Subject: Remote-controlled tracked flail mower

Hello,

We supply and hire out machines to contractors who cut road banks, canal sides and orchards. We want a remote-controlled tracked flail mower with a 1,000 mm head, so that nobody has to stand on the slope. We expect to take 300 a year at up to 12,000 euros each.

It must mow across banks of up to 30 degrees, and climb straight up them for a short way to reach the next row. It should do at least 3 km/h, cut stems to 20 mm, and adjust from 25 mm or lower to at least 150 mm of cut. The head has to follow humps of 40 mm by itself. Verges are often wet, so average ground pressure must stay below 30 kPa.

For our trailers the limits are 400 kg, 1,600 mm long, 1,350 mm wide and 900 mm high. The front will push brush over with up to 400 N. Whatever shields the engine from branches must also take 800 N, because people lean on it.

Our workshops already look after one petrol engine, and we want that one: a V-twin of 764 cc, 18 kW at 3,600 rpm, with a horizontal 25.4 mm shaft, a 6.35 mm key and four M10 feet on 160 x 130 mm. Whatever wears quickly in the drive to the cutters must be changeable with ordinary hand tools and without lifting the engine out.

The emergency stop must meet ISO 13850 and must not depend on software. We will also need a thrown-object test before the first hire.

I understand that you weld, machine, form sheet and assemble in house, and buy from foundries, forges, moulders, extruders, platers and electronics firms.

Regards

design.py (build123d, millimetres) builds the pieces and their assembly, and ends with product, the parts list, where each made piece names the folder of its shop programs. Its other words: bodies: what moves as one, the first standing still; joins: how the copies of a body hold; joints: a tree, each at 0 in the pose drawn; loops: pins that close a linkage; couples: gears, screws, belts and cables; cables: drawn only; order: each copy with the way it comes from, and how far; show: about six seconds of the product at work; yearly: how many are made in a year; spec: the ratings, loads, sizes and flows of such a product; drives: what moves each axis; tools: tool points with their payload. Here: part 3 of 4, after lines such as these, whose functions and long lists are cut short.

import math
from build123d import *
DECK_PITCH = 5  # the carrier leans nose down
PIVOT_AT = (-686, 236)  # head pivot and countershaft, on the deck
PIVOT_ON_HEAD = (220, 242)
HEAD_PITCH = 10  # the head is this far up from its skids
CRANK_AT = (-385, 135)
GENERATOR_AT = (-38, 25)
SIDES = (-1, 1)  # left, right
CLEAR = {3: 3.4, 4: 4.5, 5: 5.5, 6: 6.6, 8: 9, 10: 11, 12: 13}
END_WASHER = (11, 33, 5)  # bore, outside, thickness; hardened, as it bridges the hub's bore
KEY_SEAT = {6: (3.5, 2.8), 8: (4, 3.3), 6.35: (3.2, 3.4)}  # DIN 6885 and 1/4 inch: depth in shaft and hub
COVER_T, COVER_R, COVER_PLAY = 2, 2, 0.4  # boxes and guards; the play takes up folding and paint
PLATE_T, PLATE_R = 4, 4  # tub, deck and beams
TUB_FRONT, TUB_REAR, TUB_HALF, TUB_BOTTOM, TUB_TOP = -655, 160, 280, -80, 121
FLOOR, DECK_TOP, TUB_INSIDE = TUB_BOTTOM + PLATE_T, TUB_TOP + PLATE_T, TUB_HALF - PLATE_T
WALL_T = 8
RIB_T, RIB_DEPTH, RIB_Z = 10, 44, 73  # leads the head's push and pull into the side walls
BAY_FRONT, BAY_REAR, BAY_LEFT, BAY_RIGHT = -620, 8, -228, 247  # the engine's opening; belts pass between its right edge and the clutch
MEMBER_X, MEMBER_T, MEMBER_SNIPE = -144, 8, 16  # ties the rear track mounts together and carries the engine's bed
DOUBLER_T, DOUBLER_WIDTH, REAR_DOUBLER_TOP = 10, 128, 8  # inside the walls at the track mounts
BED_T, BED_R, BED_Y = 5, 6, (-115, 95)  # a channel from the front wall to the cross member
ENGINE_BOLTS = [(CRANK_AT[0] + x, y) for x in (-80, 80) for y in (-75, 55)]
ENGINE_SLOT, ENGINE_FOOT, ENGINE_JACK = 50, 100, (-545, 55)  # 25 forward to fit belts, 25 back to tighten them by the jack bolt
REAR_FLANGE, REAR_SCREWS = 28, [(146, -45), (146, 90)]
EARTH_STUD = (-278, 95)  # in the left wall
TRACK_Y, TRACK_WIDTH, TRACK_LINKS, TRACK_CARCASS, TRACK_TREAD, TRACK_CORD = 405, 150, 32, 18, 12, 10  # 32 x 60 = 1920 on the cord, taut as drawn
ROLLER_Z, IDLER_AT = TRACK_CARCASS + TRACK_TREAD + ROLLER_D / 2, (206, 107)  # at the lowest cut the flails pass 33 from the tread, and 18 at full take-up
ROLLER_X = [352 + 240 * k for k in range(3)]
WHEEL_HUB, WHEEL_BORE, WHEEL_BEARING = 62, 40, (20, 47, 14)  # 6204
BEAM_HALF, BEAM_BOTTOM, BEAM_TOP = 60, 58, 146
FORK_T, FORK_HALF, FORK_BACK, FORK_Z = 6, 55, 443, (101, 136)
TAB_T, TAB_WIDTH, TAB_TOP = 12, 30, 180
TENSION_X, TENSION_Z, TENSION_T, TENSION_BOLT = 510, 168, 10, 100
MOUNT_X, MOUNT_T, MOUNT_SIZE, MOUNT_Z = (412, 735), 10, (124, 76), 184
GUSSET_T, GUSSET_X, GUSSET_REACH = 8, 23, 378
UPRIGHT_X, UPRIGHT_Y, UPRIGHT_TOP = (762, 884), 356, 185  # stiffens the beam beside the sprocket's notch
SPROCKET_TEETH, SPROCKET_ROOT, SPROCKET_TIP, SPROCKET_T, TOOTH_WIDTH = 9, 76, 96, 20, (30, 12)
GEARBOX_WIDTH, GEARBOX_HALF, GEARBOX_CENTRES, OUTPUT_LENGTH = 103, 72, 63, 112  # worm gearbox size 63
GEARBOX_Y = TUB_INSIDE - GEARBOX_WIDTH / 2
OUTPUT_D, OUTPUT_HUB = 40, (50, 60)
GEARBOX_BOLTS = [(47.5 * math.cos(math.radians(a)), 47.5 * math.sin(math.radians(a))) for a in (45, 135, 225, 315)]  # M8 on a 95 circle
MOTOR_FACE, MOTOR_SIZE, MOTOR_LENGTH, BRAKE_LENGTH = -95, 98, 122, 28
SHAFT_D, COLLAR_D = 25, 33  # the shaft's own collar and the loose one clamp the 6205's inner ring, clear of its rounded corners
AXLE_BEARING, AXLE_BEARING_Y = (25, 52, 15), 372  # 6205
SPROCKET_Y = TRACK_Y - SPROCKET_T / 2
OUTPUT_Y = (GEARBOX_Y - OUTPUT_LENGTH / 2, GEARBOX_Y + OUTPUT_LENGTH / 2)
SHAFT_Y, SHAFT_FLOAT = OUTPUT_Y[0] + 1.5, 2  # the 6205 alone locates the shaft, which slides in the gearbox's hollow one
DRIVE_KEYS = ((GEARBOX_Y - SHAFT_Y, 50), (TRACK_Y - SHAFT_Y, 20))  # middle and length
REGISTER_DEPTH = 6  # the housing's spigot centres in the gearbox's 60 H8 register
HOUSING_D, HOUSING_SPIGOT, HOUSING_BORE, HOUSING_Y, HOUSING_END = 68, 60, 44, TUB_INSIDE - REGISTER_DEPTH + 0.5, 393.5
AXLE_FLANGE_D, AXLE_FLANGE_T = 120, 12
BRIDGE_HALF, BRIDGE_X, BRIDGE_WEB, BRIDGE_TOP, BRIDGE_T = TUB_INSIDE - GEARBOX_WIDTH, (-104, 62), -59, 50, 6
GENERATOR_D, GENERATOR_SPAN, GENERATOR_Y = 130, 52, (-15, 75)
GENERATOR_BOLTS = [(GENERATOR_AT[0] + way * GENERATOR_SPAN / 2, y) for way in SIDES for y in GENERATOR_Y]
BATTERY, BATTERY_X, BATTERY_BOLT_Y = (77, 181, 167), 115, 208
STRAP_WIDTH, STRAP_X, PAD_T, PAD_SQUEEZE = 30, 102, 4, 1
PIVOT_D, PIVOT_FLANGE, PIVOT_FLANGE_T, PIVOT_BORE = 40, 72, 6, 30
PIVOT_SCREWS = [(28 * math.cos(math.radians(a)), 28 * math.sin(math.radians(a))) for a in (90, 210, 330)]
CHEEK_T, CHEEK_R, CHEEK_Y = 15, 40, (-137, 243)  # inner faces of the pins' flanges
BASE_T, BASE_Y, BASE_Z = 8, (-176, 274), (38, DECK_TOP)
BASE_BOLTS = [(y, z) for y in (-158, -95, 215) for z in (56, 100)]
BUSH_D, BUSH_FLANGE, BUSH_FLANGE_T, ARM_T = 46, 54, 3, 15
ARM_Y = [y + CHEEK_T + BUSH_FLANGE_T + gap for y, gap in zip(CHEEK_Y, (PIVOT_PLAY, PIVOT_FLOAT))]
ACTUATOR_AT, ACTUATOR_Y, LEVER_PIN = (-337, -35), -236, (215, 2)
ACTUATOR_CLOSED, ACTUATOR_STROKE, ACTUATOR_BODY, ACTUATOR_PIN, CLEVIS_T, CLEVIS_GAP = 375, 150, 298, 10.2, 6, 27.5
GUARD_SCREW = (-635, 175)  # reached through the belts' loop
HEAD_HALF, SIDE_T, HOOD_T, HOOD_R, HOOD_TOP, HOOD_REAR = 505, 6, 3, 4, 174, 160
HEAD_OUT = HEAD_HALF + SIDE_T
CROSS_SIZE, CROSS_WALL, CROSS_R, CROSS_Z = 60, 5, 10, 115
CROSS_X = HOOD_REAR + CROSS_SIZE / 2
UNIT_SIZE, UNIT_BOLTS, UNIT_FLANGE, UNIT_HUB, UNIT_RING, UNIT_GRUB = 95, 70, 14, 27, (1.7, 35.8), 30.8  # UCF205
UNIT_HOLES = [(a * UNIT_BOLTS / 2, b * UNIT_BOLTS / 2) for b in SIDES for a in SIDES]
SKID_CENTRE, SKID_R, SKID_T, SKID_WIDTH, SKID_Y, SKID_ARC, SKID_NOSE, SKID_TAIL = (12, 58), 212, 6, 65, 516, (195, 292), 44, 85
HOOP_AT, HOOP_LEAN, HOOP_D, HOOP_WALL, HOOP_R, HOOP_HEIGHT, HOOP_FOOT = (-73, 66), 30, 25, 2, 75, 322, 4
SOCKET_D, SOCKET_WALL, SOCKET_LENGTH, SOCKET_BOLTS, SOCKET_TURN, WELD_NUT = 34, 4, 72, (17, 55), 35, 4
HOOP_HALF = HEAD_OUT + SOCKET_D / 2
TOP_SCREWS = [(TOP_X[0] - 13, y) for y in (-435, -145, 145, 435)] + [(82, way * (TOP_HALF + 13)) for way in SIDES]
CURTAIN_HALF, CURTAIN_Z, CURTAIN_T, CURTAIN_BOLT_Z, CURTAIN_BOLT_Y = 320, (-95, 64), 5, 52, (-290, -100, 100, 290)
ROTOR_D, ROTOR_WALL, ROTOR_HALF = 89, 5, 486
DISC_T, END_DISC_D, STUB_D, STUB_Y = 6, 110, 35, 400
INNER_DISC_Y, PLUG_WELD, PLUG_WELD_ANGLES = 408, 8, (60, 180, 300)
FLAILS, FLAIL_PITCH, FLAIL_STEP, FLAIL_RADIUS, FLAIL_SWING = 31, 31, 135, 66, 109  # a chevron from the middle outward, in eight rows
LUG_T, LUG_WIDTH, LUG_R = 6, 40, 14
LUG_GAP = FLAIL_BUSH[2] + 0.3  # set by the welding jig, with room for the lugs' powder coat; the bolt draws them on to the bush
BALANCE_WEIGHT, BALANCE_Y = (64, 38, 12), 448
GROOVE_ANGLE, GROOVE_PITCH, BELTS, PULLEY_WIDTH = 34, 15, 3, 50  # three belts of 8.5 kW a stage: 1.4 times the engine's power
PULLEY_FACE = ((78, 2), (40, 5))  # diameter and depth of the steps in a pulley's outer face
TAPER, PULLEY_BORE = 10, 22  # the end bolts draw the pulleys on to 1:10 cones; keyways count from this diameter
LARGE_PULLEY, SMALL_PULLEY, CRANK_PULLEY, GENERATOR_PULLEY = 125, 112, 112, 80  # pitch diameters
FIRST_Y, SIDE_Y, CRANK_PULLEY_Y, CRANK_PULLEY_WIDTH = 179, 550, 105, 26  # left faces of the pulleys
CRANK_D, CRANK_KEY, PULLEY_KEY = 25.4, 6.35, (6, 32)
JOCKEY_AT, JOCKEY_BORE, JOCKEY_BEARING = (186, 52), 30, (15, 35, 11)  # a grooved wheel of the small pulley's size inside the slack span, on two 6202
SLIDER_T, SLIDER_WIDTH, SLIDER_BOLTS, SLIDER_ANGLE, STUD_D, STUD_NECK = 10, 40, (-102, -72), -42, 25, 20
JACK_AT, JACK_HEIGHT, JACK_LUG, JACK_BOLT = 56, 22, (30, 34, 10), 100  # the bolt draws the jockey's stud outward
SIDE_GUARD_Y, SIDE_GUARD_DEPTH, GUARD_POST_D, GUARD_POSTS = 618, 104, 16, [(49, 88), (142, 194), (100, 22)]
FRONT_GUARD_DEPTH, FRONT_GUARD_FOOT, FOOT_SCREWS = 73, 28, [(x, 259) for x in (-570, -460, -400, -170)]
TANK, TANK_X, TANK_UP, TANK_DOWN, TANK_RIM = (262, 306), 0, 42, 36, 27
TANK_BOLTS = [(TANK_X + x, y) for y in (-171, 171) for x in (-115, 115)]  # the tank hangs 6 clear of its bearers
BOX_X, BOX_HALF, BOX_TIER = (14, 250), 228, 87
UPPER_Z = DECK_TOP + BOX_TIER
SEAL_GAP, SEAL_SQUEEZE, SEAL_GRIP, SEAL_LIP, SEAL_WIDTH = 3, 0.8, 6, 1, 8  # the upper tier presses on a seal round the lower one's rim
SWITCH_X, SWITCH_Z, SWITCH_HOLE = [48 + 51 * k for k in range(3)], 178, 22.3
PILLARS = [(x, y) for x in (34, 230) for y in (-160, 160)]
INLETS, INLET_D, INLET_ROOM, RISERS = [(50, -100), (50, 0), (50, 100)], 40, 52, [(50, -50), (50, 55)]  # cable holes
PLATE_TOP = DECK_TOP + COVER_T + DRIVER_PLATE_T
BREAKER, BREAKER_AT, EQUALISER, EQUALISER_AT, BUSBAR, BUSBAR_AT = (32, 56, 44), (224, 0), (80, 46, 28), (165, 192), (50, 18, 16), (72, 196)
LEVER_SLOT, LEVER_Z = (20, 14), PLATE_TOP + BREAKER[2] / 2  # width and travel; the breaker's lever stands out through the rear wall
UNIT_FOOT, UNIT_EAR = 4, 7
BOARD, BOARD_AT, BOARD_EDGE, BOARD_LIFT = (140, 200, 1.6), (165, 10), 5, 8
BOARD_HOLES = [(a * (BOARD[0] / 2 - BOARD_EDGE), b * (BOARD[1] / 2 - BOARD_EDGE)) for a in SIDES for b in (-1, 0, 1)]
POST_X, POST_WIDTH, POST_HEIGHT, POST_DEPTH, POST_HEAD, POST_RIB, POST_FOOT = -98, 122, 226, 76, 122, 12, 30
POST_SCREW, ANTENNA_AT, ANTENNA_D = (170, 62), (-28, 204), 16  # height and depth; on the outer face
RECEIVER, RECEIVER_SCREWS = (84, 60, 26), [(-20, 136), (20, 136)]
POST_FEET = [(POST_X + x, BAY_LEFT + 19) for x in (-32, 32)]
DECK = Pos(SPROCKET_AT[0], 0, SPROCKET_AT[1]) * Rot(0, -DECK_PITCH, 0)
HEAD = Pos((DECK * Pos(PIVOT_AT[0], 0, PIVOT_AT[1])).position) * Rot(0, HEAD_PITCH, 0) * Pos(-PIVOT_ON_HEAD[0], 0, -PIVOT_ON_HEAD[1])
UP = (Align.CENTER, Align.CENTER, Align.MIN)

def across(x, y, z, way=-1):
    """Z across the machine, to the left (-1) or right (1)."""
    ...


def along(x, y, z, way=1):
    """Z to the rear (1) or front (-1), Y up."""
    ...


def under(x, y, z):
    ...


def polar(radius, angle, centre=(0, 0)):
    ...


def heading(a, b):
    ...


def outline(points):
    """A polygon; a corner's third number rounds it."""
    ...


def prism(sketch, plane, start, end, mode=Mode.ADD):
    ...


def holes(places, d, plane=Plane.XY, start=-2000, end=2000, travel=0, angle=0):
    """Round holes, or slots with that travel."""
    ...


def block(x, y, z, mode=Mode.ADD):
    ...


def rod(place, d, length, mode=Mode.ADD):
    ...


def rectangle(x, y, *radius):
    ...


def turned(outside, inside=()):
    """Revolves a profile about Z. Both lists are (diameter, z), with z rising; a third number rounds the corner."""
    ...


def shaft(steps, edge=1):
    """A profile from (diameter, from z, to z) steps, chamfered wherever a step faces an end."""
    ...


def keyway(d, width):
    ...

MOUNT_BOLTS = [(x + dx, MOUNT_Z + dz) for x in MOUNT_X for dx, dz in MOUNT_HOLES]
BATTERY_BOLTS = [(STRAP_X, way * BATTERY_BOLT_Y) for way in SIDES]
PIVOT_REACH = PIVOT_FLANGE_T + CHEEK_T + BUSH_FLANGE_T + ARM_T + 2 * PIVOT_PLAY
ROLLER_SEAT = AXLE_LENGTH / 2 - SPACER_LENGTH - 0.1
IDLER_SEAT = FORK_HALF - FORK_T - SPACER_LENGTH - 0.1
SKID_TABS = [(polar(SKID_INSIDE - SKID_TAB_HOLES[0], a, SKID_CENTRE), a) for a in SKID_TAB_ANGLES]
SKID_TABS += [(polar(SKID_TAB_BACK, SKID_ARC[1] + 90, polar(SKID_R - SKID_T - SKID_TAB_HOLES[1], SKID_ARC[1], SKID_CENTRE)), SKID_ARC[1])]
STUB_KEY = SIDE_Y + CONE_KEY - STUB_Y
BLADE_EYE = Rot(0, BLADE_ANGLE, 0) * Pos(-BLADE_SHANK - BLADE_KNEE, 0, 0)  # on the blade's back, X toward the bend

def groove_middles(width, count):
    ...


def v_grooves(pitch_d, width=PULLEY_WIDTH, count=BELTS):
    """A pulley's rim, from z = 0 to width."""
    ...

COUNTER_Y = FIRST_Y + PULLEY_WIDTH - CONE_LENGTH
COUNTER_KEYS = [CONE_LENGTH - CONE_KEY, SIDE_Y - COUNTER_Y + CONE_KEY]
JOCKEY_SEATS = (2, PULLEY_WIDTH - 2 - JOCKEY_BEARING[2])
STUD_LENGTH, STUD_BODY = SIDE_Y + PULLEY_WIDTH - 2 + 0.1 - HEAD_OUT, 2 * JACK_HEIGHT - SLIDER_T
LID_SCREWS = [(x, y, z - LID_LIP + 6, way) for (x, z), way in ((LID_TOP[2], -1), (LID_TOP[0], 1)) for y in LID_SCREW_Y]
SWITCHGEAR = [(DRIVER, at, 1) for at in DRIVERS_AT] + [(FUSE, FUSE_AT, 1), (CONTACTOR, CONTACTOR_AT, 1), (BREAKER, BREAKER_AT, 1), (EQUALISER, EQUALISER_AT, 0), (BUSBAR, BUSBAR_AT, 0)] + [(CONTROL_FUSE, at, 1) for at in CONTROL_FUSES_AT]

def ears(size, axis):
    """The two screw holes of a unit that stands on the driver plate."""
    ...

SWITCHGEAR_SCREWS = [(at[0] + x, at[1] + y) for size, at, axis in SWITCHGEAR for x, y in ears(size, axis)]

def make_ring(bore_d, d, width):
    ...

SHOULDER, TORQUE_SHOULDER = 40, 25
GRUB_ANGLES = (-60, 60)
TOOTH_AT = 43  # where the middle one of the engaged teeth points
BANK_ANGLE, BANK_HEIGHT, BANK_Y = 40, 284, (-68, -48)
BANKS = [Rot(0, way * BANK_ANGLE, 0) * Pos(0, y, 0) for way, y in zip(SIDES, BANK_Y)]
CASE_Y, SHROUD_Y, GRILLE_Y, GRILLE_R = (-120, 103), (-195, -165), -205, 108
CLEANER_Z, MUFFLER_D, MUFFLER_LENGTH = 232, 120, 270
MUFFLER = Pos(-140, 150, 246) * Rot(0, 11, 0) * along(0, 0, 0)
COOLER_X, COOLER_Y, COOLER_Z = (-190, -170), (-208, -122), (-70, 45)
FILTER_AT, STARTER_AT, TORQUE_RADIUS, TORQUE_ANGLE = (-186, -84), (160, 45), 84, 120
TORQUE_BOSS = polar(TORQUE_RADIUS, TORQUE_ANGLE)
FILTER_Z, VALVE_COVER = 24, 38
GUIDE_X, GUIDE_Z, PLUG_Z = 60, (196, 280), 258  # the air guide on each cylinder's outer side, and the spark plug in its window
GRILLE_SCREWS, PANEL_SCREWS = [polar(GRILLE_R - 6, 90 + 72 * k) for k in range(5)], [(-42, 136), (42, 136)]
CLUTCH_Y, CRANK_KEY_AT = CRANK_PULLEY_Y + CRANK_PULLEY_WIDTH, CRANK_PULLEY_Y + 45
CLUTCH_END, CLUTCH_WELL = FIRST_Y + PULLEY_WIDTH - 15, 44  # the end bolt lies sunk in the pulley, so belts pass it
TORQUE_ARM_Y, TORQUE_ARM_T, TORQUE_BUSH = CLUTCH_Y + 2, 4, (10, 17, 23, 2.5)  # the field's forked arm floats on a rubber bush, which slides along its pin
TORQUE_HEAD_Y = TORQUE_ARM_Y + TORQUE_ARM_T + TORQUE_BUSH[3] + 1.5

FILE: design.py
# ---- Drives and electrical units

def make_gearbox():
    half = GEARBOX_WIDTH / 2
    with BuildPart() as case:
        prism(outline(rectangle((-GEARBOX_HALF, GEARBOX_HALF), (-GEARBOX_HALF + 2, 102), 16)), Plane.XZ, 8 - half, half - 8)
        for z in range(-48, 90, 16):  # cooling ribs
            block((GEARBOX_HALF - 5, GEARBOX_HALF), (-30, 30), (z, z + 8), Mode.SUBTRACT)
        rod(across(0, half, 0), 112, GEARBOX_WIDTH)
        rod(along(MOTOR_FACE, 0, GEARBOX_CENTRES), 70, 30)
        prism(outline(rectangle((-MOTOR_SIZE / 2, MOTOR_SIZE / 2), (GEARBOX_CENTRES - MOTOR_SIZE / 2, GEARBOX_CENTRES + MOTOR_SIZE / 2), 12)), Plane.YZ, MOTOR_FACE, MOTOR_FACE + 10)
        holes([(0, 0)], OUTPUT_D + 0.1, Plane.XZ)
        rod(across(0, OUTPUT_HUB[1] / 2 + 0.05, 0), OUTPUT_HUB[0] + 0.1, OUTPUT_HUB[1] + 0.1, Mode.SUBTRACT)
        for way in SIDES:
            holes(GEARBOX_BOLTS, 8, Plane.XZ, *sorted((way * half, way * (half - 16))))
            holes([(0, 0)], HOUSING_SPIGOT + 0.02, Plane.XZ, *sorted((way * half, way * (half - REGISTER_DEPTH))))
    return case.part


def make_gearbox_output():
    with BuildPart() as hollow:
        add(make_ring(SHAFT_D, OUTPUT_D, OUTPUT_LENGTH))
        add(Pos(0, 0, (OUTPUT_LENGTH - OUTPUT_HUB[1]) / 2) * make_ring(SHAFT_D, *OUTPUT_HUB))
        keyway(SHAFT_D, 8)
    return hollow.part


def make_track_motor():
    half = MOTOR_SIZE / 2
    with BuildPart() as motor:
        prism(outline(rectangle((-half, half), (-half, half), 14)), Plane.XY, 0, MOTOR_LENGTH)
        for offset in range(-24, 25, 12):
            for way in SIDES:
                block((offset - 3, offset + 3), (way * (half - 3), way * half), (14, MOTOR_LENGTH - 14), Mode.SUBTRACT)
        rod(Pos(0, 0, MOTOR_LENGTH), 80, BRAKE_LENGTH)
    return motor.part


GENERATOR_FOOT = BRIDGE_WEB + BRIDGE_T - GENERATOR_AT[1]


def make_generator():
    foot = GENERATOR_FOOT
    with BuildPart() as body:
        rod(across(0, 98, 0), GENERATOR_D, 138)
        block((-40, 40), (-28, 88), (foot, -45))
        for angle in range(-30, 211, 20):  # cooling slots
            holes([(0, 30)], 7, Plane(Rot(0, 90 - angle, 0)), GENERATOR_D / 2 - 4, GENERATOR_D, 80, 90)
        rod(across(0, 98, 0), 20.1, 40, Mode.SUBTRACT)
        holes([(x - GENERATOR_AT[0], y) for x, y in GENERATOR_BOLTS], 8, start=foot, end=foot + 16)
    return body.part


def make_generator_rotor():
    with BuildPart() as rotor:
        turned([(20, 58 - CRANK_PULLEY_Y), (20, 0), *v_grooves(GENERATOR_PULLEY, CRANK_PULLEY_WIDTH, 1)])
    return rotor.part


def make_actuator_housing():  # the rod points to +Z, the motor lies at -X
    top = ACTUATOR_BODY
    with BuildPart() as housing:
        with BuildSketch(Plane.XY.offset(18)):
            with Locations((-23, 0)):
                SlotCenterToCenter(46, 52)
        extrude(amount=45)
        block((-14, 14), (-13, 13), (0, 19))
        rod(across(0, 13, 0), 28, 26)
        holes([(0, 0)], ACTUATOR_PIN, Plane.XZ)
        turned([(38, 63), (38, top - 14), (41, top - 14), (41, top)])
        rod(Pos(-46, 0, 63), 42, 92)
        rod(Pos(-46, 0, 8), 10, 10)  # cable gland
        holes([(0, 0)], 25.1, start=61)
    return housing.part


def make_actuator_rod():
    with BuildPart() as ram:
        turned(shaft([(25, 63, ACTUATOR_CLOSED + 12.5)], 2))
        holes([(0, ACTUATOR_CLOSED)], ACTUATOR_PIN, Plane.XZ)
    return ram.part


TERMINAL, TERMINAL_TOP, TERMINAL_THREAD, FUSE_LUG = (26, 72), BATTERY[2] + 10, 12, 3


def make_battery():
    with BuildPart() as battery:
        Box(*BATTERY, align=UP)
        fillet(battery.edges().filter_by(Axis.Z), 4)
        for way in SIDES:
            rod(Pos(TERMINAL[0], way * TERMINAL[1], BATTERY[2]), 14, TERMINAL_TOP - BATTERY[2])
            rod(under(TERMINAL[0], way * TERMINAL[1], TERMINAL_TOP), 6, TERMINAL_THREAD, Mode.SUBTRACT)
    return battery.part


def make_battery_fuse():  # its lug lies on a battery's post
    with BuildPart() as holder:
        prism(outline(rectangle((-9, 9), (-9, 16), 3)), Plane.XY, 0, FUSE_LUG)
        prism(outline(rectangle((-12, 12), (12, 72), 3)), Plane.XY, -9, 13)
        holes([(0, 0)], CLEAR[6])
    return holder.part


def make_switchgear(size, axis, fins=False, lever=0):  # a unit with two screw ears
    x, y, z = size
    with BuildPart() as unit:
        Box(x, y, z, align=UP)
        fillet(unit.edges().filter_by(Axis.Z), 3)
        Box(*((x + 4 * UNIT_EAR - 2, 14) if axis == 0 else (14, y + 4 * UNIT_EAR - 2)), UNIT_FOOT, align=UP)
        holes(ears(size, axis), CLEAR[4])
        if fins:
            with Locations((0, 0, z)):
                with GridLocations(1, 8, 1, int(y / 8) - 1):
                    Box(x - 12, 5, 16, mode=Mode.SUBTRACT)
        if lever:
            block((x / 2, x / 2 + lever), (-8, 8), (z / 2 - 5, z / 2 + 5))
    return unit.part


def make_receiver():
    x, y, z = RECEIVER
    with BuildPart() as receiver:
        block((-x / 2, x / 2), (RECEIVER_SCREWS[0][1] - 10, ANTENNA_AT[1] + 12), (COVER_T, COVER_T + z))
        with Locations(ANTENNA_AT):
            add(make_antenna())
        holes(RECEIVER_SCREWS, 4, end=COVER_T + 10)
    return receiver.part


def make_antenna():
    with BuildPart() as dome:
        turned([(8, -5), (ANTENNA_D - 1, -2), (ANTENNA_D - 1, COVER_T + 1)])
    return dome.part


def make_switch_body():  # 22 mm panel switch; the contact block clips on behind
    with BuildPart() as body:
        turned([(21, -16), (22, -14.5), (22, -13), (21.2, -13), (21.2, -10), (22, -10), (22, 0), (30, 0), (30, 7.5), (27, 9)])
        holes([(0, 0)], 18.3, start=0)
    return body.part


def make_switch_nut():
    return make_ring(22, 29, 6)


def make_switch_contacts():
    with BuildPart() as contacts:
        block((-15, 15), (-15, 15), (-22, -10))
        holes([(0, 0)], 22.1, start=-16, end=-12.9)
        holes([(0, 0)], 21.3, start=-16)
        block((-1.5, 1.5), (-15, 15), (-20, -10), Mode.SUBTRACT)  # two jaws snap into the body's groove
        block((-10, 10), (-19, 19), (-47, -22))
    return contacts.part


def make_stop_head():
    with BuildPart() as head:
        turned([(18, 5), (18, 15), (39, 15), (40, 17), (40, 23), (34, 29), (18, 32)])
    return head.part


def make_switch_handle(grip):
    with BuildPart() as handle:
        rod(Pos(), 18, 10)
        prism(outline(rectangle((-grip[0] / 2, grip[0] / 2), (10, grip[2]), 0.2 * grip[0])), Plane.XZ, -grip[1] / 2, grip[1] / 2)
    return handle.part


def make_tank():
    """Two pressed halves seamed at a rim, which lies on z = 0."""
    x, y = TANK[0] / 2, TANK[1] / 2
    with BuildPart() as tank:
        for height in (TANK_UP, -TANK_DOWN):
            way = math.copysign(1, height)
            loft([Plane.XY.offset(z) * outline(rectangle((i - x, x - i), (i - y, y - i), 26 - i / 2)) for z, i in ((0, 0), (height - 8 * way, 4), (height - 2 * way, 7), (height, 14))], ruled=True)
        prism(outline(rectangle((-x - 10, x + 10), (-y - TANK_RIM - 3, y + TANK_RIM + 3), 14)), Plane.XY, 0, 2)
        for side in SIDES:  # stiffening beads
            prism(outline(rectangle((30 - x, x - 30), (side * 85 - 12, side * 85 + 12), 11)), Plane.XY, TANK_UP, TANK_UP + 2)
        rod(along(16 - x, *TANK_TAP, -1), 13, 29)  # outlet with tap, at the low front edge
        rod(across(-x - 6, *TANK_TAP, 1), 10, 20)
        prism(outline(rectangle((16 - x, x - 16), (16 - y, y - 16), 18)), Plane.XY, 1.5 - TANK_DOWN, TANK_UP - 1.5, Mode.SUBTRACT)
        rod(under(*TANK_FILLER, TANK_UP), TANK_WELL[0] + 3, TANK_WELL[1] + 1.5)
        rod(under(*TANK_FILLER, TANK_UP), *TANK_WELL, Mode.SUBTRACT)
        rod(Pos(*TANK_FILLER, TANK_UP - TANK_WELL[1]), 50, TANK_WELL[1] + 10)
        holes([TANK_FILLER], 44, start=0)
        holes([TANK_TAP], 5, Plane.YZ, -x - 9, 0)
        rod(across(-x - 6, *TANK_TAP, 1), 4.5, 20, Mode.SUBTRACT)
        holes([(a - TANK_X, b) for a, b in TANK_BOLTS], CLEAR[6])
    return tank.part


TANK_FILLER, TANK_WELL, TANK_TAP = (-47, 0), (112, 6), (105, -29)


def make_tank_cap():
    with BuildPart() as cap:
        turned([(64, 2), (70, 6), (70, 13), (56, 17)])
        with PolarLocations(37, 10):
            Cylinder(5, 40, mode=Mode.SUBTRACT)
        holes([(0, 0)], 50, end=10)
    return cap.part


# ---- Where each copy goes, what it is joined to, and in which order

X, Y, Z = Vector(1, 0, 0), Vector(0, 1, 0), Vector(0, 0, 1)
PLACES, BODIES, JOINS, JOINTS, COUPLES, DRIVES = {}, {"chassis": []}, [], [], [], []


def fit(piece, *places, body="chassis"):
    """Enters copies of a piece and gives their names."""
    first = len(PLACES.setdefault(piece, []))
    PLACES[piece] += places
    names = [f"{piece}-{first + k + 1}" for k in range(len(places))]
    BODIES.setdefault(body, []).extend(names)
    return names


def place_of(copy):
    piece, _, number = copy.rpartition("-")
    return PLACES[piece][int(number) - 1]


def point(place, way=None):
    """A place's origin, or one of its directions, in the product's frame."""
    return [round(v, 5) for v in (place.position if way is None else (place * Pos(way)).position - place.position)]


def join(kind, copies, others):
    JOINS.extend([a, b, kind] for a in copies for b in others)


def hinge(body, on, place, **words):
    JOINTS.append({"name": body, "type": "hinge", "on": on, "moves": body, "at": point(place), "axis": [0, 1, 0], **words})


class Bench:
    """The steps by which one group is put together."""

    def __init__(self, name):
        self.name, self.steps = name, []

    def put(self, copies, way=Z, travel=70, unit=False, then=(), **joins):
        """Brings copies in from a direction of their own; then: the way on out of a closed room; weld= or press= names what they are joined to."""
        steps = {}
        for copy in copies:
            steps.setdefault(tuple(point(place_of(copies[0] if unit else copy), way)), []).append(copy)
        self.steps += [{"put": names, **({"path": [[v * travel for v in side], *then]} if then else {"from": list(side), "travel": travel})} for side, names in steps.items()]
        for kind, others in joins.items():
            join(kind, copies, others)
        return copies

    def take(self, group, frame, *moves):
        """Brings a group in; the moves lead from its place outward."""
        self.steps += [{"group": group.name, "steps": group.steps}, {"put": ["@" + group.name], "path": [point(frame, Vector(move)) for move in moves]}]

    def wind(self, copies):
        """Ties are wound in place."""
        self.steps.append({"put": copies, "in_place": "wound"})
        return copies

    def bolt(self, screw, places, grip=0, washer=0, body="chassis", then=()):
        """Screws at the places; with a grip, each has a lock nut at its far side, on a washer that thick. Those without one get medium thread locker."""
        size = screw.split()[-1].partition("x")[0]
        self.put(fit(screw, *places, body=body), travel=int(screw.rpartition("x")[2]) + 5, then=then)
        if grip:
            self.nut(size, [place * under(0, 0, -grip) for place in places], washer, body)

    def nut(self, size, places, washer=0, body="chassis", then=()):
        if washer:
            self.put(fit(f"Washer {size}", *places, body=body), travel=30)
        self.put(fit(f"Lock nut {size}", *[place * Pos(0, 0, washer) for place in places], body=body), travel=30, then=then)

    def end_bolt(self, place, body):
        """Holds a hub on a shaft's end."""
        self.put(fit("End washer", place, body=body), travel=10)
        self.bolt("End bolt M10x25", [place * Pos(0, 0, END_WASHER[2])], body=body)

    def jack(self, bracket, tip, then=()):
        """A bolt between two nuts in a tension bracket; its tip bears that far along the bracket's Z."""
        axis, way = bracket * Pos(0, TENSION_Z - BEAM_TOP, 0), math.copysign(1, tip)
        self.put(fit("Nut M12", axis * Rot(0, 180, 0), axis * Pos(0, 0, TENSION_T)), Y, 40)
        self.bolt(f"Bolt M12x{TENSION_BOLT}", [axis * Pos(0, 0, tip) * Rot(0, 90 + 90 * way, 0) * Pos(0, 0, TENSION_BOLT)], then=then)

    def key(self, piece, place, d, width, middle, body):
        self.put(fit(piece, place * Pos(d / 2 - KEY_SEAT[width][0], 0, middle) * Rot(0, 90, 0), body=body), travel=20)

    def bearing(self, size, place, outer_body, inner_body, seat=(), axle=(), way=Z):
        outer, inner = fit(f"Bearing {size} outer ring", place, body=outer_body), fit(f"Bearing {size} inner ring", place, body=inner_body)
        self.put(outer + inner, way, 90, unit=True)
        join("press", outer, seat)
        join("press", inner, axle)

    def flange_unit(self, place, body, way=Z):
        housing = fit("Flange unit housing", place, body="head")
        self.put(housing + fit("Flange unit outer ring", place, body="head") + fit("Flange unit inner ring", place, body=body), way, 100, unit=True)
        return housing

    def grub_screws(self, place, body):
        self.put(fit("Grub screw M6x6", *[place * Pos(0, 0, UNIT_GRUB) * Rot(0, 0, a) * Rot(0, 90, 0) * Pos(0, 0, SHAFT_D / 2 + 6 - 0.01) for a in GRUB_ANGLES], body=body), travel=12)


HAND = {-1: "left", 1: "right"}
WASHER = {8: (8.4, 16, 1.6), 10: (10.5, 20, 2), 12: (13, 24, 2.5)}  # ISO 7089
line = Bench("mower")


def clevis_planes(x, z):
    return across(x, ACTUATOR_Y - CLEVIS_GAP / 2, z), across(x, ACTUATOR_Y + CLEVIS_GAP / 2 + CLEVIS_T, z)


def lay_chassis():
    """All welds are MIG: fillets, but for the cage's mitres and the rotor's plug welds."""
    tub = line.put(fit("Tub", DECK))
    wall = line.put(fit("Front wall", DECK * along(TUB_FRONT, 0, 0)), -Z, weld=tub)
    front, rear = (line.put(fit(piece, *[DECK * across(0, y, 0) for y in (DOUBLER_T - TUB_INSIDE, TUB_INSIDE)]), Y, 220, weld=tub) for piece in ("Front doubler", "Rear doubler"))
    member = line.put(fit("Cross member", DECK * along(MEMBER_X, 0, 0)), Y, 220, weld=tub + rear)
    bed = line.put(fit("Engine bed", DECK), travel=220, weld=tub + wall + member)
    line.put(fit("Tension bracket", DECK * along(*ENGINE_JACK, 0)), Y, 220, weld=bed)
    line.put(fit("Wall rib", DECK * Pos(TUB_FRONT + WALL_T, 0, RIB_Z)), weld=tub + wall)
    line.put(fit("Actuator tab", *[DECK * p for p in clevis_planes(*ACTUATOR_AT)]), Y, 220, weld=tub)
    deck = line.put(fit("Deck", DECK * Pos(0, 0, TUB_TOP)), weld=tub + wall + front)
    line.put(fit("Clinch nut M6", *[DECK * under(*at, TUB_TOP) for at in POST_FEET + FOOT_SCREWS]), travel=15, press=deck)
    line.put(fit("Clinch nut M6", *[DECK * across(x, way * TUB_INSIDE, z, -way) for way in SIDES for x, z in REAR_SCREWS]), travel=15, press=tub)


ACTUATOR_EYE = (DECK.inverse() * HEAD * Pos(LEVER_PIN[0], 0, LEVER_PIN[1])).position
ACTUATOR_LENGTH = math.dist(ACTUATOR_AT, (ACTUATOR_EYE.X, ACTUATOR_EYE.Z))
ACTUATOR = DECK * Pos(ACTUATOR_AT[0], ACTUATOR_Y, ACTUATOR_AT[1]) * Rot(0, 90 - heading(ACTUATOR_AT, (ACTUATOR_EYE.X, ACTUATOR_EYE.Z)), 0) * Rot(0, 0, 180)


def head_angle(length):
    lever, base = math.dist(PIVOT_AT, (ACTUATOR_EYE.X, ACTUATOR_EYE.Z)), math.dist(PIVOT_AT, ACTUATOR_AT)
    now, then = (math.degrees(math.acos((lever ** 2 + base ** 2 - side ** 2) / (2 * lever * base))) for side in (ACTUATOR_LENGTH, length))
    return then - now


ACTUATOR_ENDS = (ACTUATOR_CLOSED, ACTUATOR_CLOSED + ACTUATOR_STROKE)  # its end switches; cutting height 19 to 205


def clevis_pin(frame, at, body, way):
    head = frame * across(at[0], ACTUATOR_Y + SHOULDER / 2, at[1], 1)
    for piece, z in (("Washer M8", 0), ("Lock nut M8", WASHER[8][2])):
        line.put(fit(piece, head * under(0, 0, -SHOULDER - z), body=body), way, 60, then=[point(DECK, 120 * Y)])
    line.put(fit("Shoulder bolt", head, body=body), travel=58)

def lay_actuator():
    unit = Bench("actuator")
    parts = unit.put(fit("Actuator housing", ACTUATOR, body="actuator") + fit("Actuator rod", ACTUATOR * Pos(0, 0, ACTUATOR_LENGTH - ACTUATOR_CLOSED), body="ram"), unit=True)
    line.take(unit, DECK, (-450, 0, 0))
    clevis_pin(DECK, ACTUATOR_AT, "chassis", X + Y)
    hinge("actuator", "chassis", ACTUATOR, range=[-6, 6])
    JOINTS.append({"name": "lift", "type": "slide", "on": "actuator", "moves": "ram", "at": point(ACTUATOR), "axis": point(ACTUATOR, Z), "range": [round(v - ACTUATOR_LENGTH, 1) for v in ACTUATOR_ENDS]})
    DRIVES.append({"joint": "lift", "by": parts, "rated": 6000, "peak": 6000, "speed": 5, "brake": True})  # the screw locks itself


def lay_track_drive(way):
    body = f"{HAND[way]} sprocket"

    def at(y):
        return DECK * across(0, way * y, 0, way) * Rot(0, 0, -way * (TOOTH_AT - DECK_PITCH))

    gearmotor, housing, axle = Bench(f"{HAND[way]} gearmotor"), Bench(f"{HAND[way]} axle housing"), Bench(f"{HAND[way]} drive shaft")
    motor = fit("Track motor", DECK * along(MOTOR_FACE, way * GEARBOX_Y, GEARBOX_CENTRES, -1))
    output = fit("Gearbox output", at(OUTPUT_Y[0]), body=body)
    case = fit("Gearbox", DECK * Pos(0, way * GEARBOX_Y, 0))
    gearmotor.put(case + motor + output, unit=True)
    line.take(gearmotor, DECK, (0, -way * 20, 0), (450, 0, 0))
    tube = housing.put(fit("Axle housing", at(HOUSING_Y)))
    housing.put(fit("Axle flange", DECK * across(0, way * TUB_HALF, 0, way)), -Z, 30, weld=tube)
    line.take(housing, DECK, (0, way * 80, 0))
    spindle = axle.put(fit("Drive shaft", at(SHAFT_Y), body=body))
    axle.key("Key 8x7x50", at(SHAFT_Y), SHAFT_D, 8, DRIVE_KEYS[0][0], body)
    axle.bearing(6205, at(AXLE_BEARING_Y), "chassis", body, axle=spindle)
    line.take(axle, DECK, (0, way * 240, 0))
    line.put(fit("Bore circlip", at(AXLE_BEARING_Y + AXLE_BEARING[2])))
    line.bolt("Flange bolt M8x30", [DECK * across(x, way * (TUB_HALF + AXLE_FLANGE_T), z, way) for x, z in GEARBOX_BOLTS])  # tightened once the shaft turns freely
    line.put(fit("Sprocket collar", at(AXLE_BEARING_Y + AXLE_BEARING[2]), body=body))
    line.key("Key 8x7x20", at(SHAFT_Y), SHAFT_D, 8, DRIVE_KEYS[1][0], body)
    sprocket = line.put(fit("Sprocket", at(SPROCKET_Y), body=body))
    line.end_bolt(at(SPROCKET_Y + SPROCKET_T), body)
    hinge(body, "chassis", at(TRACK_Y))
    DRIVES.append({"joint": body, "by": case + output, "rated": 59, "peak": 140, "speed": 745, "brake": True})  # 2.54 N m x 30 x 0.78; 4 km/h on the charging voltage
    return sprocket


def lay_wheel(bench, piece, body, place, seat):
    """A wheel with its bearings and spacers; the place lies in its middle."""
    ends = [place, place * under(0, 0, 0)]
    wheel = bench.put(fit(piece, place, body=body))
    for end in ends:
        bench.bearing(6204, end * Pos(0, 0, seat - WHEEL_BEARING[2]), body, "chassis", wheel)
    bench.put(fit("Wheel spacer", *[end * Pos(0, 0, seat) for end in ends]))
    hinge(body, "chassis", place)
    return wheel


def lay_track_unit(way, sprocket):
    y, hand = way * TRACK_Y, HAND[way]
    unit, fork, idler = Bench(f"{hand} track unit"), Bench(f"{hand} fork"), Bench(f"{hand} idler wheel")
    beam = unit.put(fit("Track beam", Pos(0, y, 0)))
    for x in MOUNT_X:
        gussets = unit.put(fit("Mount gusset", *[along(x + dx - way * GUSSET_T / 2, 0, 0, way) for dx in (-GUSSET_X, GUSSET_X)]), Y - X, weld=beam)
        unit.put(fit("Mount plate", across(x, way * TUB_HALF, MOUNT_Z, way)), -Z, weld=gussets)
    unit.put(fit("Beam upright", across(UPRIGHT_X[0], way * UPRIGHT_Y + PLATE_T / 2, BEAM_TOP)), Y, weld=beam)
    unit.put(fit("Tension bracket", along(TENSION_X, y, BEAM_TOP)), Y, weld=beam)
    tab = fork.put(fit("Fork tab", along(FORK_BACK, y, 0)))
    fork.put(fit("Fork leg", *[across(IDLER_AT[0], y + dy, IDLER_AT[1]) for dy in (FORK_T - FORK_HALF, FORK_HALF)]), -X, weld=tab)
    centre = across(IDLER_AT[0], y, IDLER_AT[1])
    wheel = lay_wheel(idler, "Idler", f"{hand} idler", centre, IDLER_SEAT)
    wheels = {f"{hand} idler": wheel}
    fork.take(idler, Pos(), (-150, 0, 0))
    fork.put(fit("Wheel axle", centre), travel=130)
    unit.take(fork, Pos(), (0, 0, -150))
    for k, x in enumerate(ROLLER_X, 1):
        body, roller = f"{hand} roller {k}", Bench(f"{hand} roller set {k}")
        wheels[body] = lay_wheel(roller, "Roller", body, across(x, y, ROLLER_Z), ROLLER_SEAT)
        roller.put(fit("Wheel axle", across(x, y, ROLLER_Z)), travel=130)
        unit.take(roller, Pos(), (0, 0, -100))
    seats = [across(x, y + side * BEAM_HALF, z, side) for side in SIDES for x, z in [IDLER_AT, *[(x, ROLLER_Z) for x in ROLLER_X]]]
    unit.put(fit("Washer M12", *seats), travel=10)
    unit.bolt("Bolt M12x25", [seat * Pos(0, 0, WASHER[12][2]) for seat in seats])
    unit.jack(along(TENSION_X, y, BEAM_TOP), FORK_BACK + TAB_T - TENSION_X)
    line.take(unit, Pos(), (-800, 0, 0))
    line.bolt("Flange bolt M10x25", [across(x, way * (TUB_HALF + MOUNT_T), z, way) for x, z in MOUNT_BOLTS], then=[[0, way * 6, 0], [0, 0, 75], [-40, 0, 0], [0, way * 200, 0]])
    return wheels, sprocket


def lay_track(way, wheels, sprocket):
    track = line.wind(fit("Track", across(0, way * TRACK_Y, 0)))
    COUPLES.extend({"follows": body, "drive": f"{HAND[way]} sprocket", "between": wheel + sprocket, "belt": track[0]} for body, wheel in wheels.items())


LUG_X, LUG_Z, PLUS_Y, LINK_Y = BATTERY_X + TERMINAL[0], FLOOR + COVER_T + TERMINAL_TOP + 4, BATTERY[1] / 2 + 0.1 + TERMINAL[1], BATTERY[1] / 2 + 0.1 - TERMINAL[1]


def lay_supply():
    line.bolt("Screw M6x16", [DECK * across(EARTH_STUD[0], -TUB_HALF, EARTH_STUD[1])])
    line.nut("M6", [DECK * across(EARTH_STUD[0], -TUB_INSIDE, EARTH_STUD[1], 1)], then=[point(DECK, 80 * Y), point(DECK, 200 * Z)])
    line.put(fit("Generator bridge", DECK), X, 250)
    line.bolt("Flange bolt M8x20", [DECK * across(x, way * (BRIDGE_HALF - BRIDGE_T), z, -way) for way in SIDES for x, z in GEARBOX_BOLTS])
    x, z = GENERATOR_AT
    line.put(fit("Generator", DECK * Pos(x, 0, z)) + fit("Generator rotor", DECK * across(x, CRANK_PULLEY_Y, z, 1), body="generator"), X, 260, unit=True)
    line.bolt("Flange bolt M8x20", [DECK * under(*at, BRIDGE_WEB) for at in GENERATOR_BOLTS])
    hinge("generator", "chassis", DECK * Pos(x, 0, z))
    pack, seat = Bench("battery pack"), FLOOR + COVER_T
    pack.put(fit("Battery tray", DECK * Pos(BATTERY_X, 0, FLOOR)))
    for way in SIDES:
        pack.put(fit("Battery", DECK * Pos(BATTERY_X, way * (BATTERY[1] / 2 + 0.1), seat)))
    pad = pack.put(fit("Battery pad", DECK * Pos(STRAP_X, 0, seat + BATTERY[2] - PAD_SQUEEZE)))
    pack.put(fit("Battery strap", DECK * Pos(STRAP_X, 0, seat)), travel=200, glue=pad)
    post = DECK * Pos(LUG_X, LINK_Y, seat + TERMINAL_TOP)
    pack.put(fit("Battery fuse", post))
    pack.bolt("Screw M6x12", [post * Pos(0, 0, FUSE_LUG)])
    line.take(pack, DECK, (120, 0, 0))
    line.bolt("Flange bolt M8x20", [DECK * under(*at, TUB_BOTTOM) for at in BATTERY_BOLTS], PLATE_T + 2 * COVER_T)
    line.put(fit("Rear cover", DECK), X, 35, then=[point(DECK, -20 * Z), point(DECK, 100 * X)])
    line.bolt("Screw M6x12", [DECK * across(x, way * (TUB_HALF + COVER_PLAY + COVER_T), z, way) for way in SIDES for x, z in REAR_SCREWS])


def lay_pivot_bracket():
    bracket = Bench("pivot bracket")
    base = bracket.put(fit("Pivot base", DECK * along(TUB_FRONT - BASE_T, 0, 0)))
    bracket.put(fit("Pivot cheek", *[DECK * across(PIVOT_AT[0], y + CHEEK_T, PIVOT_AT[1]) for y in CHEEK_Y]), Y, weld=base)
    line.take(bracket, DECK, (-100, 0, 0))
    line.bolt("Flange bolt M10x30", [DECK * along(TUB_FRONT - BASE_T, y, z, -1) for y, z in BASE_BOLTS])
    for y, z in BASE_BOLTS:  # through the engine's opening
        line.nut("M10", [DECK * along(TUB_FRONT + WALL_T, y, z)], then=[point(DECK, 60 * X), point(DECK, 200 * Z)])


ENGINE = DECK * Pos(CRANK_AT[0], 0, CRANK_AT[1])


def lay_engine():
    def at(y):
        return ENGINE * across(0, y, 0, 1)

    engine, covers = Bench("engine"), [ENGINE * bank * Pos(0, 0, BANK_HEIGHT) for bank in BANKS]
    case, crank = fit("Engine crankcase", ENGINE), fit("Engine crankshaft", at(0), body="crank")
    parts = case + crank + fit("Engine shroud", ENGINE) + fit("Engine grille", ENGINE * across(0, SHROUD_Y[0], 0)) + fit("Engine hub cap", ENGINE * across(0, GRILLE_Y, 0))
    parts += fit("Engine air cleaner", ENGINE * Pos(0, 0, CLEANER_Z)) + fit("Engine valve cover", *covers) + fit("Engine oil cap", covers[0] * Pos(12, 0, VALVE_COVER) * Rot(0, BANK_ANGLE, 0))
    parts += fit("Engine muffler", ENGINE) + fit("Engine oil cooler", ENGINE) + fit("Engine fuel filter", ENGINE * Pos(*FILTER_AT, FILTER_Z))
    parts += fit("Engine lifting eye", ENGINE * BANKS[0] * across(34, -51, BANK_HEIGHT + 14))
    parts += fit("Engine plug cap", *[ENGINE * bank * along(way * (GUIDE_X - 10), 0, PLUG_Z, way) for bank, way in zip(BANKS, SIDES)])
    heads = [across(x, GRILLE_Y + 4, z) for x, z in GRILLE_SCREWS] + [across(x, GRILLE_Y + 2, z) for x, z in PANEL_SCREWS] + [MUFFLER * under(*polar(46, 30 + 60 * k), -6) for k in range(6)]
    heads += [along(COOLER_X[1] - 4, sum(COOLER_Y) / 2, COOLER_Z[1] + 8, -1), BANKS[0] * along(-GUIDE_X, -36, GUIDE_Z[1] - 10, -1)]
    engine.put(parts + fit("Engine screw", *[ENGINE * head for head in heads]), unit=True)
    engine.key("Crank key", at(0), CRANK_D, CRANK_KEY, CRANK_KEY_AT, "crank")
    pulley = engine.put(fit("Crank pulley", at(CRANK_PULLEY_Y), body="crank"), travel=130)
    engine.put(fit("Clutch field", at(CLUTCH_Y)) + fit("Clutch pulley", at(CLUTCH_Y), body="crank"), travel=110, unit=True)
    engine.put(fit("Torque bush", ENGINE * across(TORQUE_BOSS[0], TORQUE_ARM_Y, TORQUE_BOSS[1], 1)), Vector(polar(1, -TORQUE_ANGLE)), 30)
    engine.end_bolt(at(CLUTCH_END), "crank")
    line.jack(DECK * along(*ENGINE_JACK, 0), CRANK_AT[0] - ENGINE_FOOT - ENGINE_JACK[0], [point(DECK, -100 * X)])
    line.take(engine, DECK, (0, 0, 300))
    line.bolt("Flange bolt M10x25", [DECK * under(*at, -BED_T) for at in ENGINE_BOLTS])
    belt = line.wind(fit("Generator belt", DECK * across(0, CRANK_PULLEY_Y + CRANK_PULLEY_WIDTH / 2, 0)))
    line.put(fit("Torque pin", ENGINE * across(TORQUE_BOSS[0], TORQUE_HEAD_Y, TORQUE_BOSS[1], 1)), travel=45)
    hinge("crank", "chassis", ENGINE)
    DRIVES.append({"joint": "crank", "by": case + crank, "rated": 48, "peak": 52, "speed": 21600})
    COUPLES.append({"follows": "generator", "drive": "crank", "between": ["Generator rotor-1", *pulley], "belt": belt[0]})


FLAIL_PINS = [(k * FLAIL_PITCH, (FLAIL_STEP * abs(k) + 180) % 360 - 180) for k in range(-(FLAILS // 2), FLAILS // 2 + 1)]  # y, and angle from straight down
FLUNG = {}  # how far each blade swings out when the rotor runs


def lay_rotor():
    """Once welded it is straightened and ground between its centres; with the flails hung it is balanced."""
    rotor = Bench("rotor")
    tube = rotor.put(fit("Rotor tube", HEAD * across(0, ROTOR_HALF, 0), body="rotor"))
    for way in SIDES:
        end = Bench(f"{HAND[way]} rotor end")
        stub = end.put(fit(f"Stub {HAND[way]}", HEAD * across(0, way * STUB_Y, 0, way), body="rotor"))
        discs = end.put(fit("Inner disc", HEAD * across(0, way * INNER_DISC_Y, 0, way), body="rotor"), -Z, weld=stub)
        discs += end.put(fit("End disc", HEAD * across(0, way * ROTOR_HALF, 0, way), body="rotor"), travel=130, weld=stub)
        join("weld", discs, tube)  # the inner one by plug welds
        rotor.take(end, HEAD, (0, way * 120, 0))
    gap = LUG_GAP / 2
    pins = [HEAD * across(0, y, 0) * Rot(0, 0, HEAD_PITCH + angle - 90) for y, angle in FLAIL_PINS]  # X points out through the pin
    for pin in pins:
        rotor.put(fit("Flail lug", pin * Pos(0, 0, gap), pin * Pos(0, 0, -gap - LUG_T), body="rotor"), X, weld=tube)
    rotor.put(fit("Balance weight", *[pins[FLAILS // 2] * Pos(ROTOR_D / 2, 0, way * BALANCE_Y) * Rot(0, 90, 0) for way in SIDES], body="rotor"), weld=tube)
    for k, (pin, (y, angle)) in enumerate(zip(pins, FLAIL_PINS), 1):
        flail, eye = Bench(f"flail {k}"), pin * Pos(FLAIL_RADIUS, 0, 0)
        swing = max(-FLAIL_SWING, min(FLAIL_SWING, -angle))  # it hangs plumb, or lies against the tube
        flail.put(fit("Flail bush", eye * Pos(0, 0, -gap), body="rotor"))
        for side, turn in (("a", 0), ("b", 180)):
            body = f"blade {k}{side}"
            flail.put(fit("Flail blade", eye * Rot(0, 0, swing) * Rot(turn, 0, 0) * Pos(0, 0, 0.25) * BLADE_EYE.inverse(), body=body), Vector(point(BLADE_EYE, Z)), 20)
            hinge(body, "rotor", eye, slack=True)
            FLUNG[body] = swing
        rotor.take(flail, eye, (80, 0, 0))
        close = abs(y) == FLAIL_PITCH  # the nuts face the rotor's ends, but these two face each other
        head = eye * Rot(180 * ((y < 0) != close), 0, 0) * Pos(0, 0, gap + LUG_T)
        rotor.bolt("Flail bolt M10x35", [head], body="rotor")
        rotor.put(fit("Flail nut M10", head * under(0, 0, -2 * (gap + LUG_T)), body="rotor"), travel=14.5 if close else 30, then=[point(eye, 60 * X)] * close)
    hinge("rotor", "head", HEAD)
    return rotor


HOOP = HEAD * Pos(HOOP_AT[0], 0, HOOP_AT[1]) * Rot(0, -HOOP_LEAN, 0)
JOCKEY = HEAD * across(JOCKEY_AT[0], HEAD_OUT, JOCKEY_AT[1], 1) * Rot(0, 0, -SLIDER_ANGLE)  # X is the way that tightens the belts
SOCKETS = {way: HOOP * Pos(0, way * HOOP_HALF, 0) * Rot(0, 0, way * SOCKET_TURN) for way in SIDES}


def lay_head():
    head, down = Bench("head"), [point(HEAD, -300 * Z)]

    def weld(piece, places, way, to, travel=70):
        return head.put(fit(piece, *[HEAD * place for place in places], body="head"), way, travel, weld=to)

    hood = weld("Hood", [Pos()], Z, [])
    tube = weld("Cross tube", [across(CROSS_X, 0, CROSS_Z)], X, hood)
    plates = weld("Side plate left", [across(0, -HEAD_HALF, 0)], Z, hood + tube) + weld("Side plate right", [across(0, HEAD_OUT, 0)], -Z, hood + tube)
    arms = [weld(piece, [across(PIVOT_ON_HEAD[0], y + ARM_T, PIVOT_ON_HEAD[1])], Y, tube) for piece, y in zip(("Pivot arm", "Bearing arm"), ARM_Y)]
    weld("Lift lever", clevis_planes(*LEVER_PIN), X - Y, tube)
    sockets = [head.put(fit("Hoop socket", SOCKETS[way], body="head"), way * Y, weld=[plate]) for way, plate in zip(SIDES, plates)]
    for way, socket in zip(SIDES, sockets):  # tapped through with the socket's wall
        head.put(fit("Weld nut M8", *[SOCKETS[way] * along(SOCKET_D / 2, 0, z) for z in SOCKET_BOLTS], body="head"), travel=20, weld=socket)
    weld("Shaft guard", [across(PIVOT_ON_HEAD[0], HEAD_HALF, PIVOT_ON_HEAD[1])], Y, plates[1:])
    head.put(fit("Jack lug", JOCKEY * along(JACK_AT, 0, 0), body="head"), Y, weld=plates[1:])
    for arm, y in zip(arms, ARM_Y):
        head.put(fit("Pivot bush", HEAD * across(PIVOT_ON_HEAD[0], y - BUSH_FLANGE_T, PIVOT_ON_HEAD[1], 1), body="head"), -Z, 30, press=arm)
    head.put(fit("Curtain", HEAD * along(HOOD_REAR, 0, 0), body="head"), -Y, 180)
    head.put(fit("Curtain strip", HEAD * along(HOOD_REAR + CURTAIN_T, 0, CURTAIN_BOLT_Z), body="head"), -Y, 180)
    head.bolt("Flange bolt M8x25", [HEAD * along(HOOD_REAR + CURTAIN_T + PLATE_T, y, CURTAIN_BOLT_Z) for y in CURTAIN_BOLT_Y], PLATE_T + CURTAIN_T + HOOD_T, body="head")
    head.put(fit("Top cover", HEAD * Pos(0, 0, HOOD_TOP), body="head"))
    head.bolt("Cover screw M6x16", [HEAD * Pos(*at, HOOD_TOP + COVER_T) for at in TOP_SCREWS], body="head")
    head.nut("M6", [HEAD * under(*at, HOOD_TOP - HOOD_T) for at in TOP_SCREWS], body="head", then=down)
    head.put(fit("Guard post", *[HEAD * across(x, HEAD_OUT, z, 1) for x, z in GUARD_POSTS], body="head"))
    head.bolt("Screw M8x20", [HEAD * across(x, HEAD_HALF, z) for x, z in GUARD_POSTS[:1] + GUARD_POSTS[2:]], body="head", then=down)
    head.bolt("Screw M8x20", [HEAD * across(x, HEAD_HALF, z) for x, z in GUARD_POSTS[1:2]], body="head")
    for way in SIDES:  # these stand in the plates before the rotor closes the room
        head.bolt("Bolt M10x35", [HEAD * across(x, way * HEAD_HALF, z, -way) for x, z in UNIT_HOLES[2:]], body="head", then=down)
        head.bolt("Bolt M10x40", [HEAD * across(x, way * (HEAD_HALF - PLATE_T), z, -way) for x, z in UNIT_HOLES[:2]], body="head", then=down)
        head.bolt("Screw M10x30", [HEAD * across(x, way * HEAD_HALF, z, -way) for (x, z), _ in SKID_TABS], body="head", then=down)
    head.take(lay_rotor(), HEAD, (0, 0, -300))
    head.put(fit("Filler plate", HEAD * across(0, PLATE_T - HEAD_HALF, 0), HEAD * across(0, HEAD_HALF, 0), body="head"), -Y, 130)
    for way in SIDES:
        unit = HEAD * across(0, way * HEAD_OUT, 0, way) * Rot(0, 0, 90 - 90 * way)  # grease nipple down
        housing = head.flange_unit(unit, "rotor")
        head.nut("M10", [unit * Pos(*at, UNIT_FLANGE) for at in UNIT_HOLES], WASHER[10][2], "head")
        head.grub_screws(unit, "rotor")
        if way < 0:
            head.put(fit("Bearing cap", unit, body="head"), press=housing)
        skid, y = Bench(f"{HAND[way]} skid"), way * (HEAD_OUT + SKID_T / 2) + SKID_T / 2
        runner = skid.put(fit("Skid", HEAD * across(SKID_CENTRE[0], way * SKID_Y, SKID_CENTRE[1]), body="head"))
        for piece, ((x, z), angle) in zip(("Skid tab", "Skid tab", "Skid rear tab"), SKID_TABS):
            skid.put(fit(piece, HEAD * across(x, y, z) * Rot(0, 0, angle), body="head"), weld=runner)
        head.take(skid, HEAD, (0, way * 80, 0))
        head.nut("M10", [HEAD * across(x, way * (HEAD_OUT + SKID_T), z, way) for (x, z), _ in SKID_TABS], WASHER[10][2], "head")
    line.take(head, DECK, (-300, 0, 0))
    for piece, y in zip(("Pivot pin", "Pivot sleeve"), CHEEK_Y):
        line.put(fit(piece, DECK * across(PIVOT_AT[0], y - PIVOT_FLANGE_T, PIVOT_AT[1], 1)), -Z, 55, then=[point(DECK, -65 * Y), point(DECK, 200 * Z)])
        line.bolt("Screw M6x16", [DECK * across(PIVOT_AT[0] + x, y - PIVOT_FLANGE_T, PIVOT_AT[1] + z) for x, z in PIVOT_SCREWS], then=[point(DECK, -65 * Y), point(DECK, 200 * Z)])
    line.put(fit("Shaft circlip", DECK * across(PIVOT_AT[0], CHEEK_Y[0] - PIVOT_FLANGE_T + PIVOT_REACH, PIVOT_AT[1], 1)), travel=20)
    clevis_pin(HEAD, LEVER_PIN, "ram", -Y)
    hinge("head", "chassis", DECK * Pos(PIVOT_AT[0], 0, PIVOT_AT[1]), range=[round(head_angle(length), 2) for length in ACTUATOR_ENDS])


def lay_rotor_drive():
    def at(y):
        return HEAD * across(PIVOT_ON_HEAD[0], y, PIVOT_ON_HEAD[1], 1)

    body = "countershaft"
    inner, outer = at(ARM_Y[1] + ARM_T) * Rot(0, 0, 180), at(HEAD_OUT) * Rot(0, 0, 180)
    line.flange_unit(inner, body, Y)
    line.flange_unit(outer, body)
    for x, y in UNIT_HOLES:
        aside = [point(inner, x * X), point(inner, 200 * Y)]
        line.bolt("Bolt M10x25", [inner * Pos(x, y, UNIT_FLANGE)], body="head", then=aside)
        line.bolt("Bolt M10x35", [outer * under(x, y, -SIDE_T)], SIDE_T + UNIT_FLANGE, WASHER[10][2], "head", aside)
    line.put(fit("Countershaft", at(COUNTER_Y), body=body), travel=400)
    for unit in (inner, outer):
        line.grub_screws(unit, body)
    for middle in COUNTER_KEYS:
        line.key("Key 6x6x32", at(COUNTER_Y), PULLEY_BORE, PULLEY_KEY[0], middle, body)
    pulleys, rotor_end = [], HEAD * across(0, SIDE_Y + PULLEY_WIDTH, 0)
    line.key("Key 6x6x32", HEAD * across(0, STUB_Y, 0, 1), PULLEY_BORE, PULLEY_KEY[0], STUB_KEY, "rotor")
    for piece, face, on in (("Large pulley", at(FIRST_Y), body), ("Small pulley", at(SIDE_Y + PULLEY_WIDTH) * under(0, 0, 0), body), ("Large pulley", rotor_end, "rotor")):
        pulleys.append(line.put(fit(piece, face, body=on), -Z, 60, then=[point(DECK, 200 * Z)] * (not pulleys)))
        line.end_bolt(face * under(0, 0, PULLEY_FACE[1][1]), on)
    first, small, large = pulleys
    jockey, wheel = Bench("jockey"), Bench("jockey wheel")
    slider = jockey.put(fit("Jockey slider", JOCKEY, body="head"))
    jockey.put(fit("Jockey stud", JOCKEY, body="head"), weld=slider)
    roller = wheel.put(fit("Jockey roller", JOCKEY * Pos(0, 0, SIDE_Y - HEAD_OUT), body="jockey"))
    for way, seat in zip(SIDES, JOCKEY_SEATS):
        wheel.bearing(6202, JOCKEY * Pos(0, 0, SIDE_Y - HEAD_OUT + seat), "jockey", "head", roller, way=way * Z)
    jockey.take(wheel, JOCKEY, (0, 0, 60))
    jockey.bolt("Flange bolt M8x16", [JOCKEY * Pos(0, 0, STUD_LENGTH)], body="head")
    line.put(fit("Nut M10", JOCKEY * along(JACK_AT, 0, JACK_HEIGHT, -1), body="head"), Y, 40)  # locks the jack bolt
    line.take(jockey, JOCKEY, (0, 0, 110))
    line.bolt("Flange bolt M10x30", [JOCKEY * Pos(s, 0, SLIDER_T) for s in SLIDER_BOLTS], body="head")
    line.nut("M10", [JOCKEY * under(s, 0, -SIDE_T) for s in SLIDER_BOLTS], body="head", then=[point(HEAD, -250 * Z)])
    line.bolt(f"Bolt M10x{JACK_BOLT}", [JOCKEY * along(JACK_AT + JACK_LUG[2], 0, JACK_HEIGHT)], body="head")
    grooves = groove_middles(PULLEY_WIDTH, BELTS)  # matched sets; a couple names one belt of each
    belts = line.wind(fit("First belt", *[DECK * across(0, FIRST_Y + y, 0) for y in grooves]))[:1] + line.wind(fit("Side belt", *[HEAD * across(0, SIDE_Y + y, 0) for y in grooves], body="head"))[:1]
    line.put(fit("Side guard", HEAD * across(0, SIDE_GUARD_Y, 0), body="head"), -Z, 110)
    line.bolt("Screw M8x16", [HEAD * across(x, SIDE_GUARD_Y, z, 1) for x, z in GUARD_POSTS], body="head")
    line.put(fit("Front guard", DECK * across(0, CHEEK_Y[1], 0)), Y, 300)
    line.bolt("Screw M6x12", [DECK * across(GUARD_SCREW[0], CHEEK_Y[1] - COVER_T, GUARD_SCREW[1])], then=[point(DECK, -80 * Y), point(DECK, 200 * Z)])
    line.put(fit("Clutch guard", DECK * across(0, CHEEK_Y[1], 0)), -Z, 250)
    line.bolt("Screw M6x12", [DECK * Pos(*at, DECK_TOP + COVER_T) for at in FOOT_SCREWS])
    hinge(body, "head", at(SIDE_Y))
    hinge("jockey", "head", JOCKEY)
    COUPLES.append({"follows": body, "drive": "crank", "between": [*first, "Clutch pulley-1"], "belt": belts[0]})
    COUPLES.append({"follows": "rotor", "drive": body, "between": large + small, "belt": belts[1]})
    COUPLES.append({"follows": "jockey", "drive": body, "between": roller + small, "belt": belts[1]})


SWITCHES = ("Selector", "Key switch", "Stop button")
POST = DECK * Location(Plane((POST_X, BAY_LEFT, DECK_TOP), (-1, 0, 0), (0, 1, 0)))


def lay_controls():
    lower, upper = Bench("lower tier"), Bench("upper tier")
    lower.put(fit("Lower box", DECK * Pos(0, 0, DECK_TOP)))
    lower.put(fit("Grommet", *[DECK * Pos(*at, DECK_TOP) for at in INLETS]), travel=100)
    lower.put(fit("Driver plate", DECK * Pos(0, 0, DECK_TOP + COVER_T)), travel=100)
    for piece, (_, at, _) in zip(("Motor driver", "Motor driver", "Fuse holder", "Contactor", "Breaker", "Equaliser", "Busbar", "Control fuse", "Control fuse"), SWITCHGEAR):
        copy = fit(piece, DECK * Pos(*at, PLATE_TOP))
        if piece == "Breaker":  # its lever stands out through the rear wall
            lower.steps.append({"put": copy, "path": [point(DECK, -16 * X), point(DECK, 100 * Z)]})
        else:
            lower.put(copy, travel=100)
    lower.put(fit("Lever boot", DECK * along(BOX_X[1], BREAKER_AT[1], LEVER_Z)), travel=20)
    lower.bolt("Screw M4x8", [DECK * Pos(*at, PLATE_TOP + UNIT_FOOT) for at in SWITCHGEAR_SCREWS])
    for name, x in zip(SWITCHES, SWITCH_X):
        place, body = DECK * across(x, -BOX_HALF, SWITCH_Z), name.lower()
        parts = lower.put(fit(f"{name} body", place) + fit(f"{name} head", place, body=body), travel=30, unit=True)
        lower.put(fit(f"{name} nut", place * Pos(0, 0, -COVER_T - 6)), -Z, 16)
        lower.put(fit(f"{name} contacts", place), -Z, 10, snap=parts[:1])
        move = {"type": "slide", "axis": point(place, -Z), "range": [0, 5]} if name == "Stop button" else {"range": [0, 90]}
        hinge(body, "chassis", place, holds_by=parts, **move)
    line.take(lower, DECK, (0, 0, 60))
    line.put(fit("Pillar", *[DECK * Pos(*at, PLATE_TOP) for at in PILLARS]), travel=100)
    line.bolt("Flange bolt M6x20", [DECK * under(*at, TUB_TOP) for at in PILLARS[:2]], then=[point(DECK, 150 * X)])
    line.bolt("Flange bolt M6x20", [DECK * under(*at, TUB_TOP) for at in PILLARS[2:]])
    line.put(fit("Box seal", DECK * Pos(0, 0, UPPER_Z - SEAL_GAP)), travel=30)
    box = upper.put(fit("Upper box", DECK * Pos(0, 0, UPPER_Z)))
    posts = [DECK * Pos(BOARD_AT[0] + x, BOARD_AT[1] + y, UPPER_Z) for x, y in BOARD_HOLES]
    upper.put(fit("Standoff M3x8", *posts), -Z, 15, press=box)
    upper.put(fit("Clinch nut M4", *[DECK * along(x - way * (2 * COVER_T + COVER_PLAY), y, z, -way) for x, y, z, way in LID_SCREWS]), travel=15, press=box)
    upper.put(fit("Grommet", *[DECK * Pos(*at, UPPER_Z) for at in RISERS]), travel=100)
    upper.put(fit("Control board", DECK * Pos(*BOARD_AT, UPPER_Z + BOARD_LIFT)), travel=100)
    upper.bolt("Screw M3x6", [post * Pos(0, 0, BOARD_LIFT + BOARD[2]) for post in posts])
    line.take(upper, DECK, (0, 0, 60))
    line.bolt("Screw M6x12", [DECK * Pos(*at, UPPER_Z + COVER_T) for at in PILLARS])
    line.put(fit("Box lid", DECK))
    line.bolt("Screw M4x10", [DECK * along(x, y, z, way) for x, y, z, way in LID_SCREWS])
